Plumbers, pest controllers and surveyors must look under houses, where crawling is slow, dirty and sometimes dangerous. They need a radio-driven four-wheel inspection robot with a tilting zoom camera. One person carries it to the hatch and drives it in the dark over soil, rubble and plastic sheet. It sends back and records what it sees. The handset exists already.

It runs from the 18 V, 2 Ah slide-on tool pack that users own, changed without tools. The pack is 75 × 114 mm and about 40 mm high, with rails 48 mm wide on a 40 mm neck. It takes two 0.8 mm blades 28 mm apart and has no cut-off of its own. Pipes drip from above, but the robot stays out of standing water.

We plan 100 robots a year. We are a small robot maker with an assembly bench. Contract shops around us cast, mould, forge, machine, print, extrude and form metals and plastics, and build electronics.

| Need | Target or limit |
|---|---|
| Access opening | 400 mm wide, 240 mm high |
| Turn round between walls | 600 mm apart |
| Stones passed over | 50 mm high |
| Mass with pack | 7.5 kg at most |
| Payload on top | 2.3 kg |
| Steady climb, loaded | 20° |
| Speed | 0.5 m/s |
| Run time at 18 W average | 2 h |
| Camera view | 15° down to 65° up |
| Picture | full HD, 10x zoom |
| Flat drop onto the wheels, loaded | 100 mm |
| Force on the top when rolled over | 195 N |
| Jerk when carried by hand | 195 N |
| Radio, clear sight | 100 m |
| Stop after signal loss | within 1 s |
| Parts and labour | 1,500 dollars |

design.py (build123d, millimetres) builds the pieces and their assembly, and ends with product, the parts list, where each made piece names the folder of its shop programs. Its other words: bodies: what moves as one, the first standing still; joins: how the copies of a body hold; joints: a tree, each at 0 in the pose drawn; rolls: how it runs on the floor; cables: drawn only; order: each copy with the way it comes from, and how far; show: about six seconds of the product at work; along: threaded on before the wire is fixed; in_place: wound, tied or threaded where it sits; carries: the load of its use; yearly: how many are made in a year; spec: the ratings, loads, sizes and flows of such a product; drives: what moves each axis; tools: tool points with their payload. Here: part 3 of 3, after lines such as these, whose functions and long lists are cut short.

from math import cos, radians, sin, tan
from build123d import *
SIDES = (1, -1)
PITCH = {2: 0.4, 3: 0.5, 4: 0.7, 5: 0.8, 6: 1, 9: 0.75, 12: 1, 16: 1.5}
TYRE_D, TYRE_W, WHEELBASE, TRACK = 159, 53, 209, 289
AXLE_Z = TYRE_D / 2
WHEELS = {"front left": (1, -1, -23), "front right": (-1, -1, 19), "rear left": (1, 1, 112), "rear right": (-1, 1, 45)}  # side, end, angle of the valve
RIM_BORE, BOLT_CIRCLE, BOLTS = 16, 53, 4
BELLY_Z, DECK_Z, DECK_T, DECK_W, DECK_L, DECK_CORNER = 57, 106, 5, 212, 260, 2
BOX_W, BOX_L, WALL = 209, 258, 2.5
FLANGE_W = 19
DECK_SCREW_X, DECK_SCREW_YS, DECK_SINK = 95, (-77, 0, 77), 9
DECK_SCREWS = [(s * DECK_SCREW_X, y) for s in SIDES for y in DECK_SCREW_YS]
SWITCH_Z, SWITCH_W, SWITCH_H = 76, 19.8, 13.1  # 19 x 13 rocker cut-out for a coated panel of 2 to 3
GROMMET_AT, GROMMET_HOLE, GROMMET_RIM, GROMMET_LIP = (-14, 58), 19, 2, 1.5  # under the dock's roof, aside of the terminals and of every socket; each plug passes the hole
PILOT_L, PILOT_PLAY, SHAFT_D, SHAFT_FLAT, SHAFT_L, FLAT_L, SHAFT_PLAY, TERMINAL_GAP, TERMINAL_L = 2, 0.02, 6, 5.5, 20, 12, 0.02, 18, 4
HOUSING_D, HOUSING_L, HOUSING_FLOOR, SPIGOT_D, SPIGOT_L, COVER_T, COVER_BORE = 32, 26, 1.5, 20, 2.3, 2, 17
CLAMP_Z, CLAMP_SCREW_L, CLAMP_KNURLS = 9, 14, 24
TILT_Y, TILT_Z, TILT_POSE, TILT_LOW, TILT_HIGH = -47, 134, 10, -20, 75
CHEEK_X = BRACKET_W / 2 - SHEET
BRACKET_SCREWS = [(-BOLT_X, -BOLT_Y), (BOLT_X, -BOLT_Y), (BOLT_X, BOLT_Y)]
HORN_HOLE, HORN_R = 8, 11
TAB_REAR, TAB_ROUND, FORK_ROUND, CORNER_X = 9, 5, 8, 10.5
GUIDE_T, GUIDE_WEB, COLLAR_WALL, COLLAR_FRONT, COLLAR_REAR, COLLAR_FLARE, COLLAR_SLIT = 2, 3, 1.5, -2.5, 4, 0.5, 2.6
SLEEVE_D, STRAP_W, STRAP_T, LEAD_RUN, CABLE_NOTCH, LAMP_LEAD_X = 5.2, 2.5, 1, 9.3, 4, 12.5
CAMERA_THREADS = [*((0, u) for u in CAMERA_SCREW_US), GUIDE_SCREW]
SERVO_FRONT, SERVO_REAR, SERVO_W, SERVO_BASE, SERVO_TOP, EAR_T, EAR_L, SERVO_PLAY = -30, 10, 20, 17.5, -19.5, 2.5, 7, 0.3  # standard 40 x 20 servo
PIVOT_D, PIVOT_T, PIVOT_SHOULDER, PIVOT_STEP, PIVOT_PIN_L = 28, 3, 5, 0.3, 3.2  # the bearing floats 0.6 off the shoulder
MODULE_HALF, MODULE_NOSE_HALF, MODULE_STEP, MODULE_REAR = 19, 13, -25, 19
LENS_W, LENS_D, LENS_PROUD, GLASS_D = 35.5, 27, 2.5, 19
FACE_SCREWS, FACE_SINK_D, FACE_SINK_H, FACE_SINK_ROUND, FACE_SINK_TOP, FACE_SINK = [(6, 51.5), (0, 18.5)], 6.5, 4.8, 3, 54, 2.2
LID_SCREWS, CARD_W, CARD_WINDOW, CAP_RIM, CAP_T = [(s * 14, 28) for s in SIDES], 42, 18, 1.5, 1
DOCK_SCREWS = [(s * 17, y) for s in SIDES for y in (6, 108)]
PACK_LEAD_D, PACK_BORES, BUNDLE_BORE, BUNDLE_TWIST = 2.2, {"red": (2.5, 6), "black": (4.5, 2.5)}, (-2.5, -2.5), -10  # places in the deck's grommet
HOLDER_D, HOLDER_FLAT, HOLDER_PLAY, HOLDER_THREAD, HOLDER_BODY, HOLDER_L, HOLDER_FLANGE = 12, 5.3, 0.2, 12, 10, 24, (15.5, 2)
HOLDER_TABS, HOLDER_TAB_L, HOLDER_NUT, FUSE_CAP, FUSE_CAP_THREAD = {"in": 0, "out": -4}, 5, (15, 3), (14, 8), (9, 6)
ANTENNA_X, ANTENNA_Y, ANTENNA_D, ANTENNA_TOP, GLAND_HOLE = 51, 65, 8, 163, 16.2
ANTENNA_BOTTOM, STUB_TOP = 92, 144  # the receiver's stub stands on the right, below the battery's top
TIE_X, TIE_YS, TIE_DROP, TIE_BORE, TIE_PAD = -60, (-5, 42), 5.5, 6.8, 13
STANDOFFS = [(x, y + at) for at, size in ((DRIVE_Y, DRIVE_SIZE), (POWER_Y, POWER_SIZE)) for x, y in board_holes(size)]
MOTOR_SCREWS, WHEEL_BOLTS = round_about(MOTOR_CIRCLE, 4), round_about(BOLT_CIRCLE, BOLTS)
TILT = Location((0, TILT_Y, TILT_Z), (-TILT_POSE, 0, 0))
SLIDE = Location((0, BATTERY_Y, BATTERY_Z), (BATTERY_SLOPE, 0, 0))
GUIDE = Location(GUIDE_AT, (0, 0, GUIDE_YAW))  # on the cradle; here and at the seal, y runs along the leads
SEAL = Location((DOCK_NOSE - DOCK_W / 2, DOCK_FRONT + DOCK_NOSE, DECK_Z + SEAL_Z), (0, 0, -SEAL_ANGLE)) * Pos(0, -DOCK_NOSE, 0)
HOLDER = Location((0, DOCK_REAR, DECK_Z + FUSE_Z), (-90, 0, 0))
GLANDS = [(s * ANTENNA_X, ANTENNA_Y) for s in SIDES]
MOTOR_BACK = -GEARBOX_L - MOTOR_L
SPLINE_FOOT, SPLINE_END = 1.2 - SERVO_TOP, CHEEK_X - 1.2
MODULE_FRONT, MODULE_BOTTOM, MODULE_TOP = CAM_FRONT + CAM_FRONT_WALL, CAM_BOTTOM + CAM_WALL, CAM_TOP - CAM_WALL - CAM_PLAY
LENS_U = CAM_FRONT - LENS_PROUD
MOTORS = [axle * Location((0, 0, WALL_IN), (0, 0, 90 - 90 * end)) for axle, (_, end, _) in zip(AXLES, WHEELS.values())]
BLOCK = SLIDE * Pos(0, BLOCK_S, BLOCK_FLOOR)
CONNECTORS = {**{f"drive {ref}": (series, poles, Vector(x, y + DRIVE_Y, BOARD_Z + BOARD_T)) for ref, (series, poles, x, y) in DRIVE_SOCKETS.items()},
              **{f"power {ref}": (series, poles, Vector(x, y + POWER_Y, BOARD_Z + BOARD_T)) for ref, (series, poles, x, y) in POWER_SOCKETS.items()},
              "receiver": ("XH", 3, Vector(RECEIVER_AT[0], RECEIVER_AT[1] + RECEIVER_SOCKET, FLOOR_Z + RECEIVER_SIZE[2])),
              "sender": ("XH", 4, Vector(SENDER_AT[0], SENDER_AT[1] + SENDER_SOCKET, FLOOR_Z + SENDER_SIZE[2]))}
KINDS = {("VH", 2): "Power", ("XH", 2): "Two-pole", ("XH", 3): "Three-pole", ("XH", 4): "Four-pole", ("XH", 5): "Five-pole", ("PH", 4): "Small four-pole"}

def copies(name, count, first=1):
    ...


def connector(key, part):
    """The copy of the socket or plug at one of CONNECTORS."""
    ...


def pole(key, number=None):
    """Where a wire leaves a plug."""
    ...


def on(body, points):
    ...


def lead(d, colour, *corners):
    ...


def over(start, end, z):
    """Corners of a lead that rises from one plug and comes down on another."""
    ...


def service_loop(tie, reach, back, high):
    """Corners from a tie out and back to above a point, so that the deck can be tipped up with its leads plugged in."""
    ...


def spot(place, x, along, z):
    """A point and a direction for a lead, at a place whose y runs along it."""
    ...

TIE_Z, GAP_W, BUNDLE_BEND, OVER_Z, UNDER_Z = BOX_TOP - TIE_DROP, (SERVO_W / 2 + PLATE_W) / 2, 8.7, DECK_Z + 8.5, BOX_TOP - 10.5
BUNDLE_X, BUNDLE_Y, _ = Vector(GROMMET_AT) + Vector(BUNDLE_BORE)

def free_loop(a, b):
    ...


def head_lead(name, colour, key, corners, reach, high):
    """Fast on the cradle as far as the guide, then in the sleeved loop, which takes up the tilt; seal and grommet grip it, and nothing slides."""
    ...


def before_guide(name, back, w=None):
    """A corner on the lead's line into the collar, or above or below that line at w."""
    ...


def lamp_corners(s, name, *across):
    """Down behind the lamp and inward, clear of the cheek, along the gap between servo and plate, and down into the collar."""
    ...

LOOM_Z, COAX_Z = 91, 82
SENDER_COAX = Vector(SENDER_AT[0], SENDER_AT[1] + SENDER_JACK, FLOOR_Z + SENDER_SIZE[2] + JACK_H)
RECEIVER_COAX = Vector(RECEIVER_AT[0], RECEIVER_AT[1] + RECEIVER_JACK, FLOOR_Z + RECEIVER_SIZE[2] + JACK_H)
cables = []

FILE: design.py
for motor, ref in zip(MOTORS, ("J3", "J4", "J5", "J6")):
    for number, colour, s in ((1, "red", 1), (2, "black", -1)):
        plug, tab = pole(f"drive {ref}", number), (motor * Pos(s * TERMINAL_GAP / 2, 0, MOTOR_BACK - TERMINAL_L)).position
        cables.append(lead(1.6, colour, tab, (plug.X, tab.Y, AXLE_Z), (plug.X, plug.Y, LOOM_Z - 6), plug))
FUSE_TABS = {name: (HOLDER * Pos(x, 0, -HOLDER_L - HOLDER_TAB_L)).position for name, x in HOLDER_TABS.items()}
TAILS = {colour: [(BLOCK * Pos(s * 2, 0, h)).position for h in (0, -12.5)] for colour, s in zip(PACK_BORES, SIDES)}
cables.append(lead(PACK_LEAD_D, "red", *TAILS["red"], FUSE_TABS["in"] - Vector(0, 10, 3.5), FUSE_TABS["in"] - Vector(0, 3, 0), FUSE_TABS["in"]))
for number, colour, s, start in ((1, "red", 1, [FUSE_TABS["out"], FUSE_TABS["out"] - Vector(0, 5, 0)]), (2, "black", -1, TAILS["black"])):
    bore, tie, plug = Vector(GROMMET_AT) + Vector(PACK_BORES[colour]), Vector(TIE_X, TIE_YS[1] + s * 1.2, TIE_Z), pole("drive J1", number)
    cables.append(lead(PACK_LEAD_D, colour, *start, *((bore.X, bore.Y, z) for z in (OVER_Z, UNDER_Z)), (BUNDLE_X - 10, bore.Y, UNDER_Z), tie + Vector(14, 0, 0),
                       *service_loop(tie, 74 + s * 2, plug - Vector(0, 27 + s * 1.5), LOOM_Z - 3 - s * 1.5), (plug.X, plug.Y, TIE_Z), plug))
    plug, tab = pole("drive J2", number), Vector(-s * 3.5, BOX_L / 2 - 17, SWITCH_Z)
    cables.append(lead(2.2, "red", plug, (plug.X, plug.Y, LOOM_Z + 3), (tab.X, plug.Y + 18, LOOM_Z + 3), (tab.X, tab.Y - 8, tab.Z), tab))
cables += [
    lead(3.5, "grey", *over(pole("drive J8"), pole("power J1"), LOOM_Z)),
    *(lead(1.2, colour, *over(pole(board, number), pole(radio, number), LOOM_Z - 7))
      for board, radio, colours in (("drive J7", "receiver", ("black", "red", "yellow")), ("power J6", "sender", ("black", "red", "yellow", "black")))
      for number, colour in enumerate(colours, 1)),
    *(lead(1.8, "brown", jack, *((x, y, COAX_Z) for x, y in ((jack.X, jack.Y), (s * 84, jack.Y - 14), (s * 84, -30), (s * 97, -30), (s * 97, ANTENNA_Y), at)), (*at, ANTENNA_BOTTOM))
      for s, jack, at in zip(SIDES, (SENDER_COAX, RECEIVER_COAX), GLANDS)),
    head_lead("camera", "black", "power J5", [before_guide("camera", LEAD_RUN, w) for w in (MODULE_BOTTOM, None)], 74, 90),
    head_lead("servo", "orange", "power J2", [(SERVO_BASE - 2, SERVO_FRONT + 4, -SERVO_W / 2), (SERVO_BASE - 2, SERVO_FRONT + 4, -16),
                                              *(before_guide("servo", LEAD_RUN - 2, w) for w in (-13, None))], 86, 86),
    head_lead("left lamp", "red", "power J3", lamp_corners(1, "left lamp"), 78, 88),
    head_lead("right lamp", "red", "power J4", lamp_corners(-1, "right lamp", (-LAMP_LEAD_X, -10, GAP_W), (CORNER_X, -10, GAP_W)), 82, 84),
    {"d": SLEEVE_D, "finish": "black plastic", "through": on("camera", [spot(TILT * GUIDE, 0, along, 0) for along in (COLLAR_FRONT, 0)]) + free_loop(0, 0)},  # wrap-round braided sleeve
]


# ---------------------------------------------------------------- product

def made(material, finish, name, **more):
    return {name: {"folder": name.lower().replace(" ", "_"), "material": material, "finish": finish, **more}}


def tapped(d, start, end, male=False):
    return {"male": male, "d": d, "pitch": PITCH[d], "from": list(start), "to": list(end)}


def put(names, way, travel):
    return {"put": [names] if isinstance(names, str) else names, "from": list(way), "travel": travel}


def tilted(place, way):
    return list((Location((0, 0, 0), place.orientation) * Pos(way)).position)


ABOVE, BELOW, FRONT, REAR, LEFT, RIGHT = (0, 0, 1), (0, 0, -1), (0, -1, 0), (0, 1, 0), (1, 0, 0), (-1, 0, 0)
CAM_ABOVE, CAM_BELOW, CAM_AHEAD, CAM_BEHIND = (tilted(TILT, way) for way in (ABOVE, BELOW, FRONT, REAR))
GEARMOTOR = "planetary gear motor 32 mm, brushed 18 V 12 W, 71:1, 70 rpm, 0.8 N m, shaft 6 x 20 with flat, suppression capacitors, wide plus tab"
SERVO = "RC servo 40 x 20, 6 V, metal gears 300:1, 1 N m, with potentiometer"
CAMERA = "1080p 10x zoom camera 12 V 2 W with recorder, 32 GB microSD card in a push-push socket, one 5 V pulse input for zoom and record, and a high-flex lead 4 x 0.05 mm2"
BATTERY = "slide-on lithium tool battery 18 V 2 Ah with thermistor and sprung latch"  # it has no discharge switch: the drive board cuts off
FUSE_HOLDER = "sealed panel fuse holder 5 x 20, IP67, 16 A, M12 x 1, with screw cap"
TERMINALS = "screw-on terminal block for slide-on tool packs, 20 A, two blades, 1.5 mm2 leads"
LAMP = "LED spotlight 12 V 1.5 W, 13.5 mm"
PIVOT_UNIT = "flanged ball bearing MF84ZZ 4x8x3"
BRIGHT = {"finish": "stainless steel"}


def bearing(number):
    return [f"Wheel bearing {ring} ring-{number}" for ring in ("outer", "inner")]


def wheel_parts(k):
    return [*(f"{name}-{k}" for name in ("Output shaft", "Axle", "Hub", "End washer", "End screw", "Inner rim", "Outer rim", "Tyre", "Inner tube")),
            *copies("Wheel bearing inner ring", 2, 2 * k - 1), *(c for name in ("Wheel bolt", "Wheel washer", "Wheel nut") for c in copies(name, BOLTS, BOLTS * (k - 1) + 1))]


def drive_steps(k, side):
    out, inward = (side, 0, 0), (-side, 0, 0)
    return [put(f"Bearing housing-{k}", out, 10), {"put": [f"Gearmotor-{k}", f"Output shaft-{k}"], "path": [[-side * 38, 0, 0], [0, 0, 50]]},
            {"group": f"axle {k}", "steps": [{"put": [f"Axle-{k}"]}, put(bearing(2 * k - 1), inward, 10), put(bearing(2 * k), out, 25)]},
            put(f"@axle {k}", out, 30), put(f"Bearing cover-{k}", out, 20), put(copies("Motor screw", 4, 4 * k - 3), out, 40)]


def wheel_steps(k, side):
    out, inward, first = (side, 0, 0), (-side, 0, 0), BOLTS * (k - 1) + 1
    return [{"group": f"wheel {k}", "steps": [
                {"put": [f"Tyre-{k}"]}, put(f"Outer rim-{k}", out, 40), {"put": [f"Inner tube-{k}"], "in_place": "threaded"},  # tucked in flat from the open side, valve first and uncapped
                put(f"Inner rim-{k}", inward, 40), put(f"Hub-{k}", inward, 40),
                put(copies("Wheel bolt", BOLTS, first), inward, 40), put(copies("Wheel washer", BOLTS, first), out, 30), put(copies("Wheel nut", BOLTS, first), out, 30)]},
            put(f"@wheel {k}", out, 40), put(f"End washer-{k}", out, 30), put(f"End screw-{k}", out, 40)]


def board_steps(name, key, first):
    sockets = [connector(k, "socket") for k in CONNECTORS if k.startswith(key)]
    return [{"group": key, "steps": [{"put": [name]}, put(sockets, ABOVE, 15)]}, put(f"@{key}", ABOVE, 50), *([put(copies("Board screw", 4, first), ABOVE, 20)] if first else [])]


def bolt_steps(count, first):
    return [put(copies("Deck bolt", count, first), ABOVE, 20), put(copies("Deck washer", count, first), BELOW, 15), put(copies("Lock nut", count, first), BELOW, 20)]


CARRIERS = {"drive": "Drive board-1", "power": "Power board-1", "receiver": "Receiver-1", "sender": "Video transmitter-1"}
NUMBERED = [(k, name, side, end) for k, (name, (side, end, _)) in enumerate(WHEELS.items(), 1)]

product = {
    "name": "Four-wheel crawl space inspection robot",
    "yearly": 100,
    "pieces": {
        **made("aluminium 5052-H32", "#2b2b2e paint", "Chassis channel"),
        **made("aluminium 5052-H32", "#2b2b2e paint", "Front plate"),
        **made("aluminium 5052-H32", "#2b2b2e paint", "Rear plate"),
        **made("ABS", "#303033 plastic", "Deck"),
        **made("stainless steel 304", "stainless steel", "Handle"),
        **made("stainless steel 303", "stainless steel", "Handle ferrule"),
        **made("stainless steel 304", "stainless steel", "Roll hoop"),
        **made("aluminium 6061-T6", "#202023 anodised", "Hoop rail"),
        **made("aluminium 6061-T6", "#202023 anodised", "Bearing housing"),
        **made("aluminium 5052-H32", "#202023 anodised", "Bearing cover"),
        **made("alloy steel 42CrMo4", "zinc steel", "Axle"),
        **made("aluminium 6061-T6", "#202023 anodised", "Hub"),
        **made("steel DC01", "black paint", "Inner rim"),
        **made("steel DC01", "black paint", "Outer rim"),
        **made("aluminium 5052-H32", "#202023 anodised", "Tilt bracket"),
        **made("aluminium 5052-H32", "#202023 anodised", "Cradle"),
        **made("stainless steel 304", "stainless steel", "Nut plate"),
        **made("stainless steel 303", "stainless steel", "Pivot pin"),
        **made("PA12", "#626264 plastic", "Camera housing"),
        **made("PA12", "#626264 plastic", "Camera lid"),
        **made("PA12", "black plastic", "Lead guide"),
        **made("PA12", "black plastic", "Battery dock"),
        **made("foam", "black rubber", "Block gasket"),
        **made("FR4", "green", "Drive board"),
        **made("FR4", "green", "Power board"),
        "Tyre": {"bought": "pneumatic tyre 6 x 2 inch", "material": "rubber NR", "finish": "#29292b rubber", "grams": 330},
        "Inner tube": {"bought": "inner tube 6 x 2 inch with bent Schrader valve and cap", "material": "rubber", "finish": "black rubber", "grams": 60},
        "Gearmotor": {"bought": GEARMOTOR, "material": "steel", "finish": "zinc steel", "grams": 270, "threads": [tapped(3, (x, y, 0), (x, y, -6)) for x, y in MOTOR_SCREWS]},
        "Output shaft": {"bought": GEARMOTOR, "material": "hardened shaft steel", "finish": "steel", "grams": 10},
        "Wheel bearing outer ring": {"bought": "BEARING 6800"},
        "Wheel bearing inner ring": {"bought": "BEARING 6800"},
        "Pivot bearing outer ring": {"bought": PIVOT_UNIT, "material": "bearing steel 100Cr6", "finish": "steel", "grams": 0.5},
        "Pivot bearing inner ring": {"bought": PIVOT_UNIT, "material": "bearing steel 100Cr6", "finish": "steel", "grams": 0.2},
        "Servo": {"bought": SERVO, "material": "PA6-GF30", "finish": "#38383a plastic", "grams": 52},
        "Servo output": {"bought": SERVO, "material": "hardened shaft steel", "finish": "steel", "grams": 4, "threads": [tapped(3, (0, 0, SPLINE_END), (0, 0, SPLINE_END - 7))]},
        "Servo horn": {"bought": "aluminium horn with two arms, 25-tooth spline", "material": "aluminium 6061-T6", "finish": "#202023 anodised", "grams": 2,
                       "threads": [tapped(3, (s * HORN_R, 0, CHEEK_X), (s * HORN_R, 0, CHEEK_X - PIVOT_T)) for s in SIDES]},
        "Camera": {"bought": CAMERA, "material": "aluminium 6061-T6", "finish": "black plastic", "grams": 95,
                   "threads": [*(tapped(2, (x, MODULE_FRONT, w), (x, MODULE_FRONT + 6, w)) for x, w in FACE_SCREWS), *(tapped(2, (x, MODULE_REAR, w), (x, MODULE_REAR - 6, w)) for x, w in LID_SCREWS),
                               *(tapped(3, (x, u, MODULE_BOTTOM), (x, u, MODULE_BOTTOM + 6)) for x, u in CAMERA_THREADS)]},
        "Camera lens": {"bought": CAMERA, "material": "glass", "finish": "#4a3f4e plastic", "grams": 2},
        "Memory card": {"bought": CAMERA, "material": "PC", "finish": "black plastic", "grams": 0.3},
        "Lamp body": {"bought": LAMP, "material": "aluminium 6061-T6", "finish": "aluminium", "grams": 5},
        "Lamp LED": {"bought": LAMP, "material": "PC", "finish": "#f4e838 plastic", "grams": 0.3},
        "Lamp clip": {"bought": "aluminium P-clip 10 mm", "material": "aluminium 5052-H32", "finish": "#202023 anodised", "grams": 1.4},
        "Battery base": {"bought": BATTERY, "material": "PC-ABS", "finish": "#2c2c30 plastic", "grams": 380},
        "Battery top": {"bought": BATTERY, "material": "PC-ABS", "finish": "#f0b010 plastic", "grams": 62},
        "Battery gauge": {"bought": BATTERY, "material": "PC", "finish": "black plastic", "grams": 2},
        "Battery latch": {"bought": BATTERY, "material": "acetal (POM)", "finish": "black plastic", "grams": 6},
        "Terminal block": {"bought": TERMINALS, "material": "PA6-GF30 V0", "finish": "black plastic", "grams": 7},
        "Dock contact": {"bought": TERMINALS, "material": "brass C260", "finish": "tin", "grams": 1},
        "Fuse holder": {"bought": FUSE_HOLDER, "material": "PA6-GF30 V0", "finish": "black plastic", "grams": 5,
                        "threads": [tapped(HOLDER_D, (0, 0, 0), (0, 0, -HOLDER_THREAD), True), tapped(FUSE_CAP_THREAD[0], (0, 0, HOLDER_FLANGE[1]), (0, 0, HOLDER_FLANGE[1] - FUSE_CAP_THREAD[1] - 1))]},
        "Fuse cap": {"bought": FUSE_HOLDER, "material": "PA6-GF30 V0", "finish": "black plastic", "grams": 2, "threads": [tapped(FUSE_CAP_THREAD[0], (0, 0, 0), (0, 0, -FUSE_CAP_THREAD[1]), True)]},
        "Fuse holder nut": {"bought": "nylon panel nut M12 x 1", "material": "PA6", "finish": "black plastic", "grams": 0.4, "threads": [tapped(HOLDER_D, (0, 0, 0), (0, 0, HOLDER_NUT[1]))]},
        "Fuse": {"bought": "ceramic fuse 5 x 20, 10 A time-lag, breaks 1500 A at 150 V DC", "material": "ceramic", "finish": "white plastic", "grams": 1},
        "Stub antenna": {"bought": "stub antenna 2.4 GHz, 8 x 52, with coaxial lead", "material": "ABS", "finish": "black plastic", "grams": 6},
        "Antenna": {"bought": "rod antenna 5.8 GHz, 8 x 71, with coaxial lead", "material": "ABS", "finish": "black plastic", "grams": 8},
        "Gland": {"bought": "nylon cable gland M16 x 1.5, a clamp for 4 to 8 mm", "material": "PA6", "finish": "black plastic", "grams": 7, "threads": [tapped(16, (0, 0, 0), (0, 0, -11), True)]},
        "Gland nut": {"bought": "nylon lock nut M16 x 1.5", "material": "PA6", "finish": "black plastic", "grams": 1, "threads": [tapped(16, (0, 0, 0), (0, 0, 5))]},
        "Grommet": {"bought": "slit multi-hole cable grommet, six bores, for a 19 hole in a 5 panel", "material": "rubber EPDM", "finish": "black rubber", "grams": 2.8},
        "Lead seal": {"bought": "slit multi-hole cable grommet, four bores, for a 14 hole in a 6 panel", "material": "rubber EPDM", "finish": "black rubber", "grams": 1.8},
        "Card cap": {"bought": "rubber blanking plug with pull tab, for an 18 hole", "material": "rubber EPDM", "finish": "black rubber", "grams": 0.8},
        "Cable tie": {"bought": "cable tie 2.5 on a self-adhesive mount 13 x 13", "material": "PA6", "finish": "black plastic", "grams": 0.6},
        "Head tie": {"bought": "cable tie 2.5", "material": "PA6", "finish": "black plastic", "grams": 0.2},
        "Switch": {"bought": "splash-proof snap-in rocker switch 24 V 16 A, 19 x 13", "material": "PA6", "finish": "black plastic", "grams": 5},
        "Receiver": {"bought": "radio receiver 2.4 GHz, 8 channels, 5 V 0.2 W, coaxial socket, adhesive pad", "material": "ABS", "finish": "black plastic", "grams": 12},
        "Video transmitter": {"bought": "video transmitter 5.8 GHz, 12 V 3 W, with heat sink and thermal adhesive pad", "material": "aluminium 6061-T6", "finish": "aluminium", "grams": 22},
        **{f"{name} {part}": {"bought": f"JST {series} {poles}-pole {what}", "material": "PA6", "finish": "white plastic", "grams": 0.3 * poles}
           for (series, poles), name in KINDS.items() for part, what in (("socket", "header"), ("plug", "crimp plug"))},
        "Clinch nut": {"bought": "CLINCH M4"},
        "Standoff": {"bought": "STANDOFF M3x10"},
        "Deck screw": {"bought": "ISO10642 M4x12", "finish": "blackened steel"},
        "Handle screw": {"bought": "ISO4017 M4x12", **BRIGHT},
        "Rail screw": {"bought": "ISO7380 M4x16", **BRIGHT},
        **{name: {"bought": "ISO7089 M4", **BRIGHT} for name in ("Rail washer", "Handle washer")},
        "Hoop screw": {"bought": f"ISO4762 M5x{CLAMP_SCREW_L}", **BRIGHT},
        "Motor screw": {"bought": "ISO4762 M3x35", **BRIGHT},
        "End screw": {"bought": "ISO4762 M5x16", "finish": "zinc steel"},
        "End washer": {"bought": "thick washer DIN 7349, 5.3 x 15 x 2, 200 HV", "material": "steel", "finish": "zinc steel", "grams": 2.4},
        "Dock insert": {"bought": "INSERT M3x5"},
        **{name: {"bought": "ISO7380 M3x10", **BRIGHT} for name in ("Block screw", "Guide screw")},
        "Wheel bolt": {"bought": "ISO4017 M6x16", "finish": "zinc steel"},
        "Wheel washer": {"bought": "ISO7089 M6", "finish": "zinc steel"},
        "Wheel nut": {"bought": "ISO4032 M6", "finish": "zinc steel"},
        "Deck bolt": {"bought": "ISO7380 M3x14", **BRIGHT},
        **{name: {"bought": "ISO10511 M3", **BRIGHT} for name in ("Lock nut", "Clip nut")},
        **{name: {"bought": "ISO7089 M3", **BRIGHT} for name in ("Deck washer", "Cheek washer")},
        **{name: {"bought": "ISO7380 M3x6", **BRIGHT} for name in ("Horn screw", "Board screw")},
        **{name: {"bought": "ISO7045 M2x8", **BRIGHT} for name in ("Lower face screw", "Lid screw")},
        "Upper face screw": {"bought": "ISO4762 M2x6", "finish": "blackened steel"},
        **{name: {"bought": "ISO7380 M3x8", **BRIGHT} for name in ("Camera screw", "Servo screw")},
        "Cheek screw": {"bought": "ISO7045 M3x6", **BRIGHT},
        "Cheek spring washer": {"bought": "DIN137 M3", **BRIGHT},
        "Clip screw": {"bought": "ISO7045 M3x10", **BRIGHT},
    },
    "bodies": {
        "frame": ["Chassis channel-1"],
        **{f"{name} wheel": wheel_parts(k) for k, name, _, _ in NUMBERED},
        "camera": [*(f"{name}-1" for name in ("Cradle", "Servo", "Lead guide", "Guide screw", "Head tie", "Pivot bearing outer ring", "Camera housing", "Camera lid", "Card cap", "Camera", "Camera lens", "Memory card", "Upper face screw", "Lower face screw")),
                   *copies("Servo screw", 4), *copies("Nut plate", 2), *(c for name in ("Lid screw", "Camera screw", "Lamp body", "Lamp LED", "Lamp clip", "Clip screw", "Clip nut") for c in copies(name, 2))],
    },
    "joins": [
        *([plate, "Chassis channel-1", "weld"] for plate in ("Front plate-1", "Rear plate-1")),  # TIG, dressed flush
        *([part, "Chassis channel-1", "press"] for part in (*copies("Clinch nut", len(DECK_SCREWS)), *copies("Standoff", len(STANDOFFS)))),
        *([ring, f"Axle-{k}", "press"] for k, *_ in NUMBERED for ring in copies("Wheel bearing inner ring", 2, 2 * k - 1)),  # m5, against the shoulders; floor and cover shut the pair in
        *([f"Tyre-{k}", f"{part}-{k}", "press"] for k, *_ in NUMBERED for part in ("Inner rim", "Outer rim", "Inner tube")),  # 1 bar of air in the tube presses them together
        ["Pivot bearing outer ring-1", "Cradle-1", "press"],  # N7, against its flange; the pin's shoulder shuts the bearing in
        *([part, unit, "glue"] for part, unit in (("Camera lens-1", "Camera-1"), ("Lamp LED-1", "Lamp body-1"), ("Lamp LED-2", "Lamp body-2"))),  # fitted by their makers
        ["Memory card-1", "Camera-1", "press"],  # a push-push socket latches it
        *([f"Lamp body-{k}", f"Lamp clip-{k}", "clamp"] for k in (1, 2)),  # the screw draws the clip's two ends shut; it is drawn closed
        *([insert, "Battery dock-1", "press"] for insert in copies("Dock insert", 2)),  # set hot
        ["Card cap-1", "Camera lid-1", "press"],
        ["Grommet-1", "Deck-1", "snap"],
        ["Lead seal-1", "Battery dock-1", "snap"],
        ["Battery latch-1", "Battery dock-1", "snap"],
        ["Switch-1", "Rear plate-1", "snap"],
        ["Antenna-1", "Gland-1", "clamp"],
        ["Stub antenna-1", "Gland-2", "clamp"],
        *([unit, "Chassis channel-1", "glue"] for unit in ("Receiver-1", "Video transmitter-1")),  # adhesive pads
        *([tie, "Deck-1", "glue"] for tie in copies("Cable tie", len(TIE_YS))),  # adhesive pads
        ["Head tie-1", "Lead guide-1", "tie"],
        ["Block gasket-1", "Battery dock-1", "glue"],  # its sticky back
        *([connector(key, "socket"), CARRIERS[key.split()[0]], "solder"] for key in CONNECTORS),  # the two radios are bought with theirs
        *([connector(key, "plug"), connector(key, "socket"), "press"] for key in CONNECTORS),  # PH and XH plugs hold by detent ramps, VH plugs by a latch
    ],
    "joints": [
        *({"name": f"{name} wheel", "type": "hinge", "on": "frame", "moves": f"{name} wheel", "at": [side * (BOX_W / 2 + HOUSING_L / 2), end * WHEELBASE / 2, AXLE_Z], "axis": [1, 0, 0]} for _, name, side, end in NUMBERED),
        {"name": "tilt", "type": "hinge", "on": "frame", "moves": "camera", "at": [0, TILT_Y, TILT_Z], "axis": [-1, 0, 0], "range": [TILT_LOW - TILT_POSE, TILT_HIGH - TILT_POSE]},
    ],
    "drives": [
        *({"joint": f"{name} wheel", "by": [f"Gearmotor-{k}", f"Output shaft-{k}"], "rated": 0.8, "peak": 2, "speed": 420, "brake": False} for k, name, _, _ in NUMBERED),
        {"joint": "tilt", "by": ["Servo-1", "Servo output-1"], "rated": 0.35, "peak": 1, "speed": 60, "brake": False},
    ],
    "tools": [{"on": "Camera-1", "at": list((TILT * Pos(0, LENS_U, LENS_W)).position), "payload_kg": 0}, {"on": "Deck-1", "at": [0, 0, DECK_Z], "payload_kg": 2.3}],
    "rolls": {"along": list(FRONT), "wheels": [[f"{name} wheel", f"Tyre-{k}"] for k, name, _, _ in NUMBERED]},
    "carries": [{"on": ["Deck-1"], "newtons": 23}],
    # Rails
    #   18 V 8.3 A peak: battery, terminal block, 10 A fuse in the dock, drive J1, drive J2 and the rocker switch, which cuts everything;
    #     only 40 mm of single lead, fast inside the nylon dock, lie ahead of the fuse, which opens a short of 150 A in about 20 ms; the 1.5 mm2 leads bear it for 1.3 s
    #   18 V 1.7 A peak, for all but the motors: a 2 A fuse and a transistor on the drive board, which a supervisor opens under 15 V and closes again over 16.5 V;
    #     the H-bridges then sleep, and the flat battery gives 0.1 mA
    #   5 V 0.1 A: regulator on the drive board, for the controller and the receiver
    #   6 V 2 A and 12 V 0.8 A: converters on the power board, fed by the five-core link of 0.25 mm2 from drive J8 to power J1
    # Loads; on the plugs of radios, servo and camera pole 1 is ground (black) and pole 2 is plus (red)
    #   four gearmotors, all wired alike, red from pole 1 to the plus tab: one H-bridge each on drive J3 to J6, limited to 1.64 A (2 N m),
    #     and a resettable fuse that holds 0.75 A and opens within seconds of a stall; the controller reverses the right side
    #   receiver: drive J7, three wires, and a coaxial lead to the stub antenna; the controller's program, left out here, stops the wheels on loss of signal
    #   servo with its potentiometer: 6 V and pulse on power J2, the board's only three-pole socket, flat three-core lead
    #   two lamps: 12 V on power J3 and J4, twin leads; a transistor on the drive board switches their return
    #   camera: ground, 12 V, video and the controller's 5 V pulses for zoom and record on power J5, four cores, 0.17 A; it is the only PH socket, so no other lead fits it
    #   video transmitter: ground, filtered 12 V, video and its return on power J6; coaxial lead to the antenna
    "cables": cables,  # a lead of several cores is drawn as one round cable
    # Threads without a lock nut or a spring washer take medium thread locker, or a dry nylon patch where they pass through plastics or a board.
    "order": [
        {"put": ["Chassis channel-1"]},
        put("Front plate-1", FRONT, 20),
        put("Rear plate-1", REAR, 20),
        *({"put": copies("Clinch nut", len(DECK_SCREW_YS), first), "path": [[0, 0, -8], [-s * FLANGE_W, 0, 0], [0, 0, 30]]} for s, first in zip(SIDES, (1, 1 + len(DECK_SCREW_YS)))),
        put(copies("Standoff", len(STANDOFFS)), BELOW, 15),
        put(copies("Handle ferrule", 2), REAR, 15),
        put("Handle-1", REAR, 20),
        put(copies("Handle washer", 2), FRONT, 15),
        put(copies("Handle screw", 2), FRONT, 15),
        *(step for k, _, side, _ in NUMBERED for step in drive_steps(k, side)),
        put("Switch-1", REAR, 25),
        *board_steps("Drive board-1", "drive", 1),
        *board_steps("Power board-1", "power", 5),
        *board_steps("Receiver-1", "receiver", 0),
        *board_steps("Video transmitter-1", "sender", 0),
        {"group": "dock", "steps": [
            {"put": ["Battery dock-1"]},
            put(copies("Dock insert", 2), tilted(SLIDE, ABOVE), 20),
            put("Block gasket-1", tilted(SLIDE, ABOVE), 20),
            put(["Terminal block-1", *copies("Dock contact", 2)], tilted(SLIDE, ABOVE), 20),  # its leads go down through gasket and floor first, and get their plug afterward
            put(copies("Block screw", 2), tilted(SLIDE, ABOVE), 20),
            put("Fuse holder-1", REAR, 35),
            put("Fuse holder nut-1", FRONT, 24),  # then both red leads are soldered to the tabs, under glue-lined shrink sleeve
            put("Fuse-1", REAR, 25),
            put("Fuse cap-1", REAR, 15)]},
        {"group": "camera", "steps": [
            {"put": ["Camera housing-1"]},
            put(["Camera-1", "Camera lens-1", "Memory card-1"], CAM_BEHIND, 70),
            put(["Upper face screw-1", "Lower face screw-1"], CAM_AHEAD, 15),
            put("Camera lid-1", CAM_BEHIND, 10),
            put([*copies("Lid screw", 2), "Card cap-1"], CAM_BEHIND, 15)]},
        *({"group": f"lamp {k}", "steps": [{"put": [f"Lamp clip-{k}"]}, put([f"Lamp body-{k}", f"Lamp LED-{k}"], CAM_AHEAD, 20)]} for k in (1, 2)),
        {"group": "cradle", "steps": [
            {"put": ["Cradle-1"]},
            put(["Pivot bearing outer ring-1", "Pivot bearing inner ring-1"], LEFT, 10),
            put("@camera", CAM_BEHIND, 70),
            put(copies("Camera screw", 2), CAM_BELOW, 30),
            put(["Servo-1", "Servo output-1"], CAM_BELOW, 30),
            put(copies("Nut plate", 2), CAM_BELOW, 30),
            put(copies("Servo screw", 4), RIGHT, 20),
            put("@lamp 1", CAM_AHEAD, 25),
            put("@lamp 2", CAM_AHEAD, 25),
            put(copies("Clip screw", 2), CAM_ABOVE, 50),
            put(copies("Clip nut", 2), CAM_BELOW, 30),
            put("Lead guide-1", CAM_BEHIND, 20),
            put("Guide screw-1", CAM_BELOW, 30),
            {"put": ["Head tie-1"], "in_place": "tied"},  # once the leads have gone in through the slit, and their sleeve after them
            put("Servo horn-1", RIGHT, 10),
            put("Pivot pin-1", LEFT, 10)]},
        {"group": "deck", "steps": [
            {"put": ["Deck-1"]},
            put(["Tilt bracket-1", *copies("Gland", 2)], ABOVE, 20),
            put(copies("Gland nut", 2), BELOW, 15),
            *bolt_steps(len(BRACKET_SCREWS), 1),
            put("@cradle", ABOVE, 45),
            *(put(copies(name, 2, first), way, 8) for name in ("Cheek washer", "Cheek spring washer", "Cheek screw") for first, way in ((1, LEFT), (3, RIGHT))),
            put("Horn screw-1", RIGHT, 10),
            put("@dock", ABOVE, 20),  # the cradle's plugs go through its nose first, and all plugs through the deck
            *bolt_steps(len(DOCK_SCREWS), 1 + len(BRACKET_SCREWS)),
            put("Lead seal-1", tilted(SEAL, FRONT), 12),  # slipped over the leads at the sleeve's end, which sets the loop's length
            put("Grommet-1", BELOW, 15),
            put(copies("Hoop rail", 2), ABOVE, 20),
            put([*copies("Rail washer", 4), *copies("Cable tie", len(TIE_YS))], BELOW, 15),
            put(copies("Rail screw", 4), BELOW, 20),
            put(["Antenna-1", "Stub antenna-1"], ABOVE, 40)]},
        put([connector(key, "plug") for key in CONNECTORS], ABOVE, 20),  # each comes crimped to its lead, those of the deck while it stands on edge
        put("@deck", ABOVE, 30),
        put(copies("Deck screw", len(DECK_SCREWS)), ABOVE, 20),
        *(step for k, _, side, _ in NUMBERED for step in wheel_steps(k, side)),
        put(copies("Roll hoop", 2), ABOVE, 25),
        put(copies("Hoop screw", 2), FRONT, 20),
        put(["Battery base-1", "Battery top-1", "Battery gauge-1", "Battery latch-1"], tilted(SLIDE, REAR), 100),
    ],
    "show": [
        {"light": True, "seconds": 0.5},
        {"move": {"roll": 400}, "seconds": 1.5},
        {"move": {"tilt": TILT_HIGH - TILT_POSE}, "seconds": 1.2},
        {"move": {"tilt": TILT_LOW - TILT_POSE}, "seconds": 1.6},
        {"move": {"roll": 0, "tilt": 0}, "seconds": 1.5},
    ],
    "spec": {"size": [368, 343, 210], "grams": 6660, "volts": 18, "watts": 18, "run_hours": 2,
             "loads": [{"on": "Handle-1", "newtons": 195, "way": list(REAR)},  # carried, at three times its weight
                       {"on": "Roll hoop-1", "newtons": 195, "way": list(BELOW)}]},  # rolled over
}
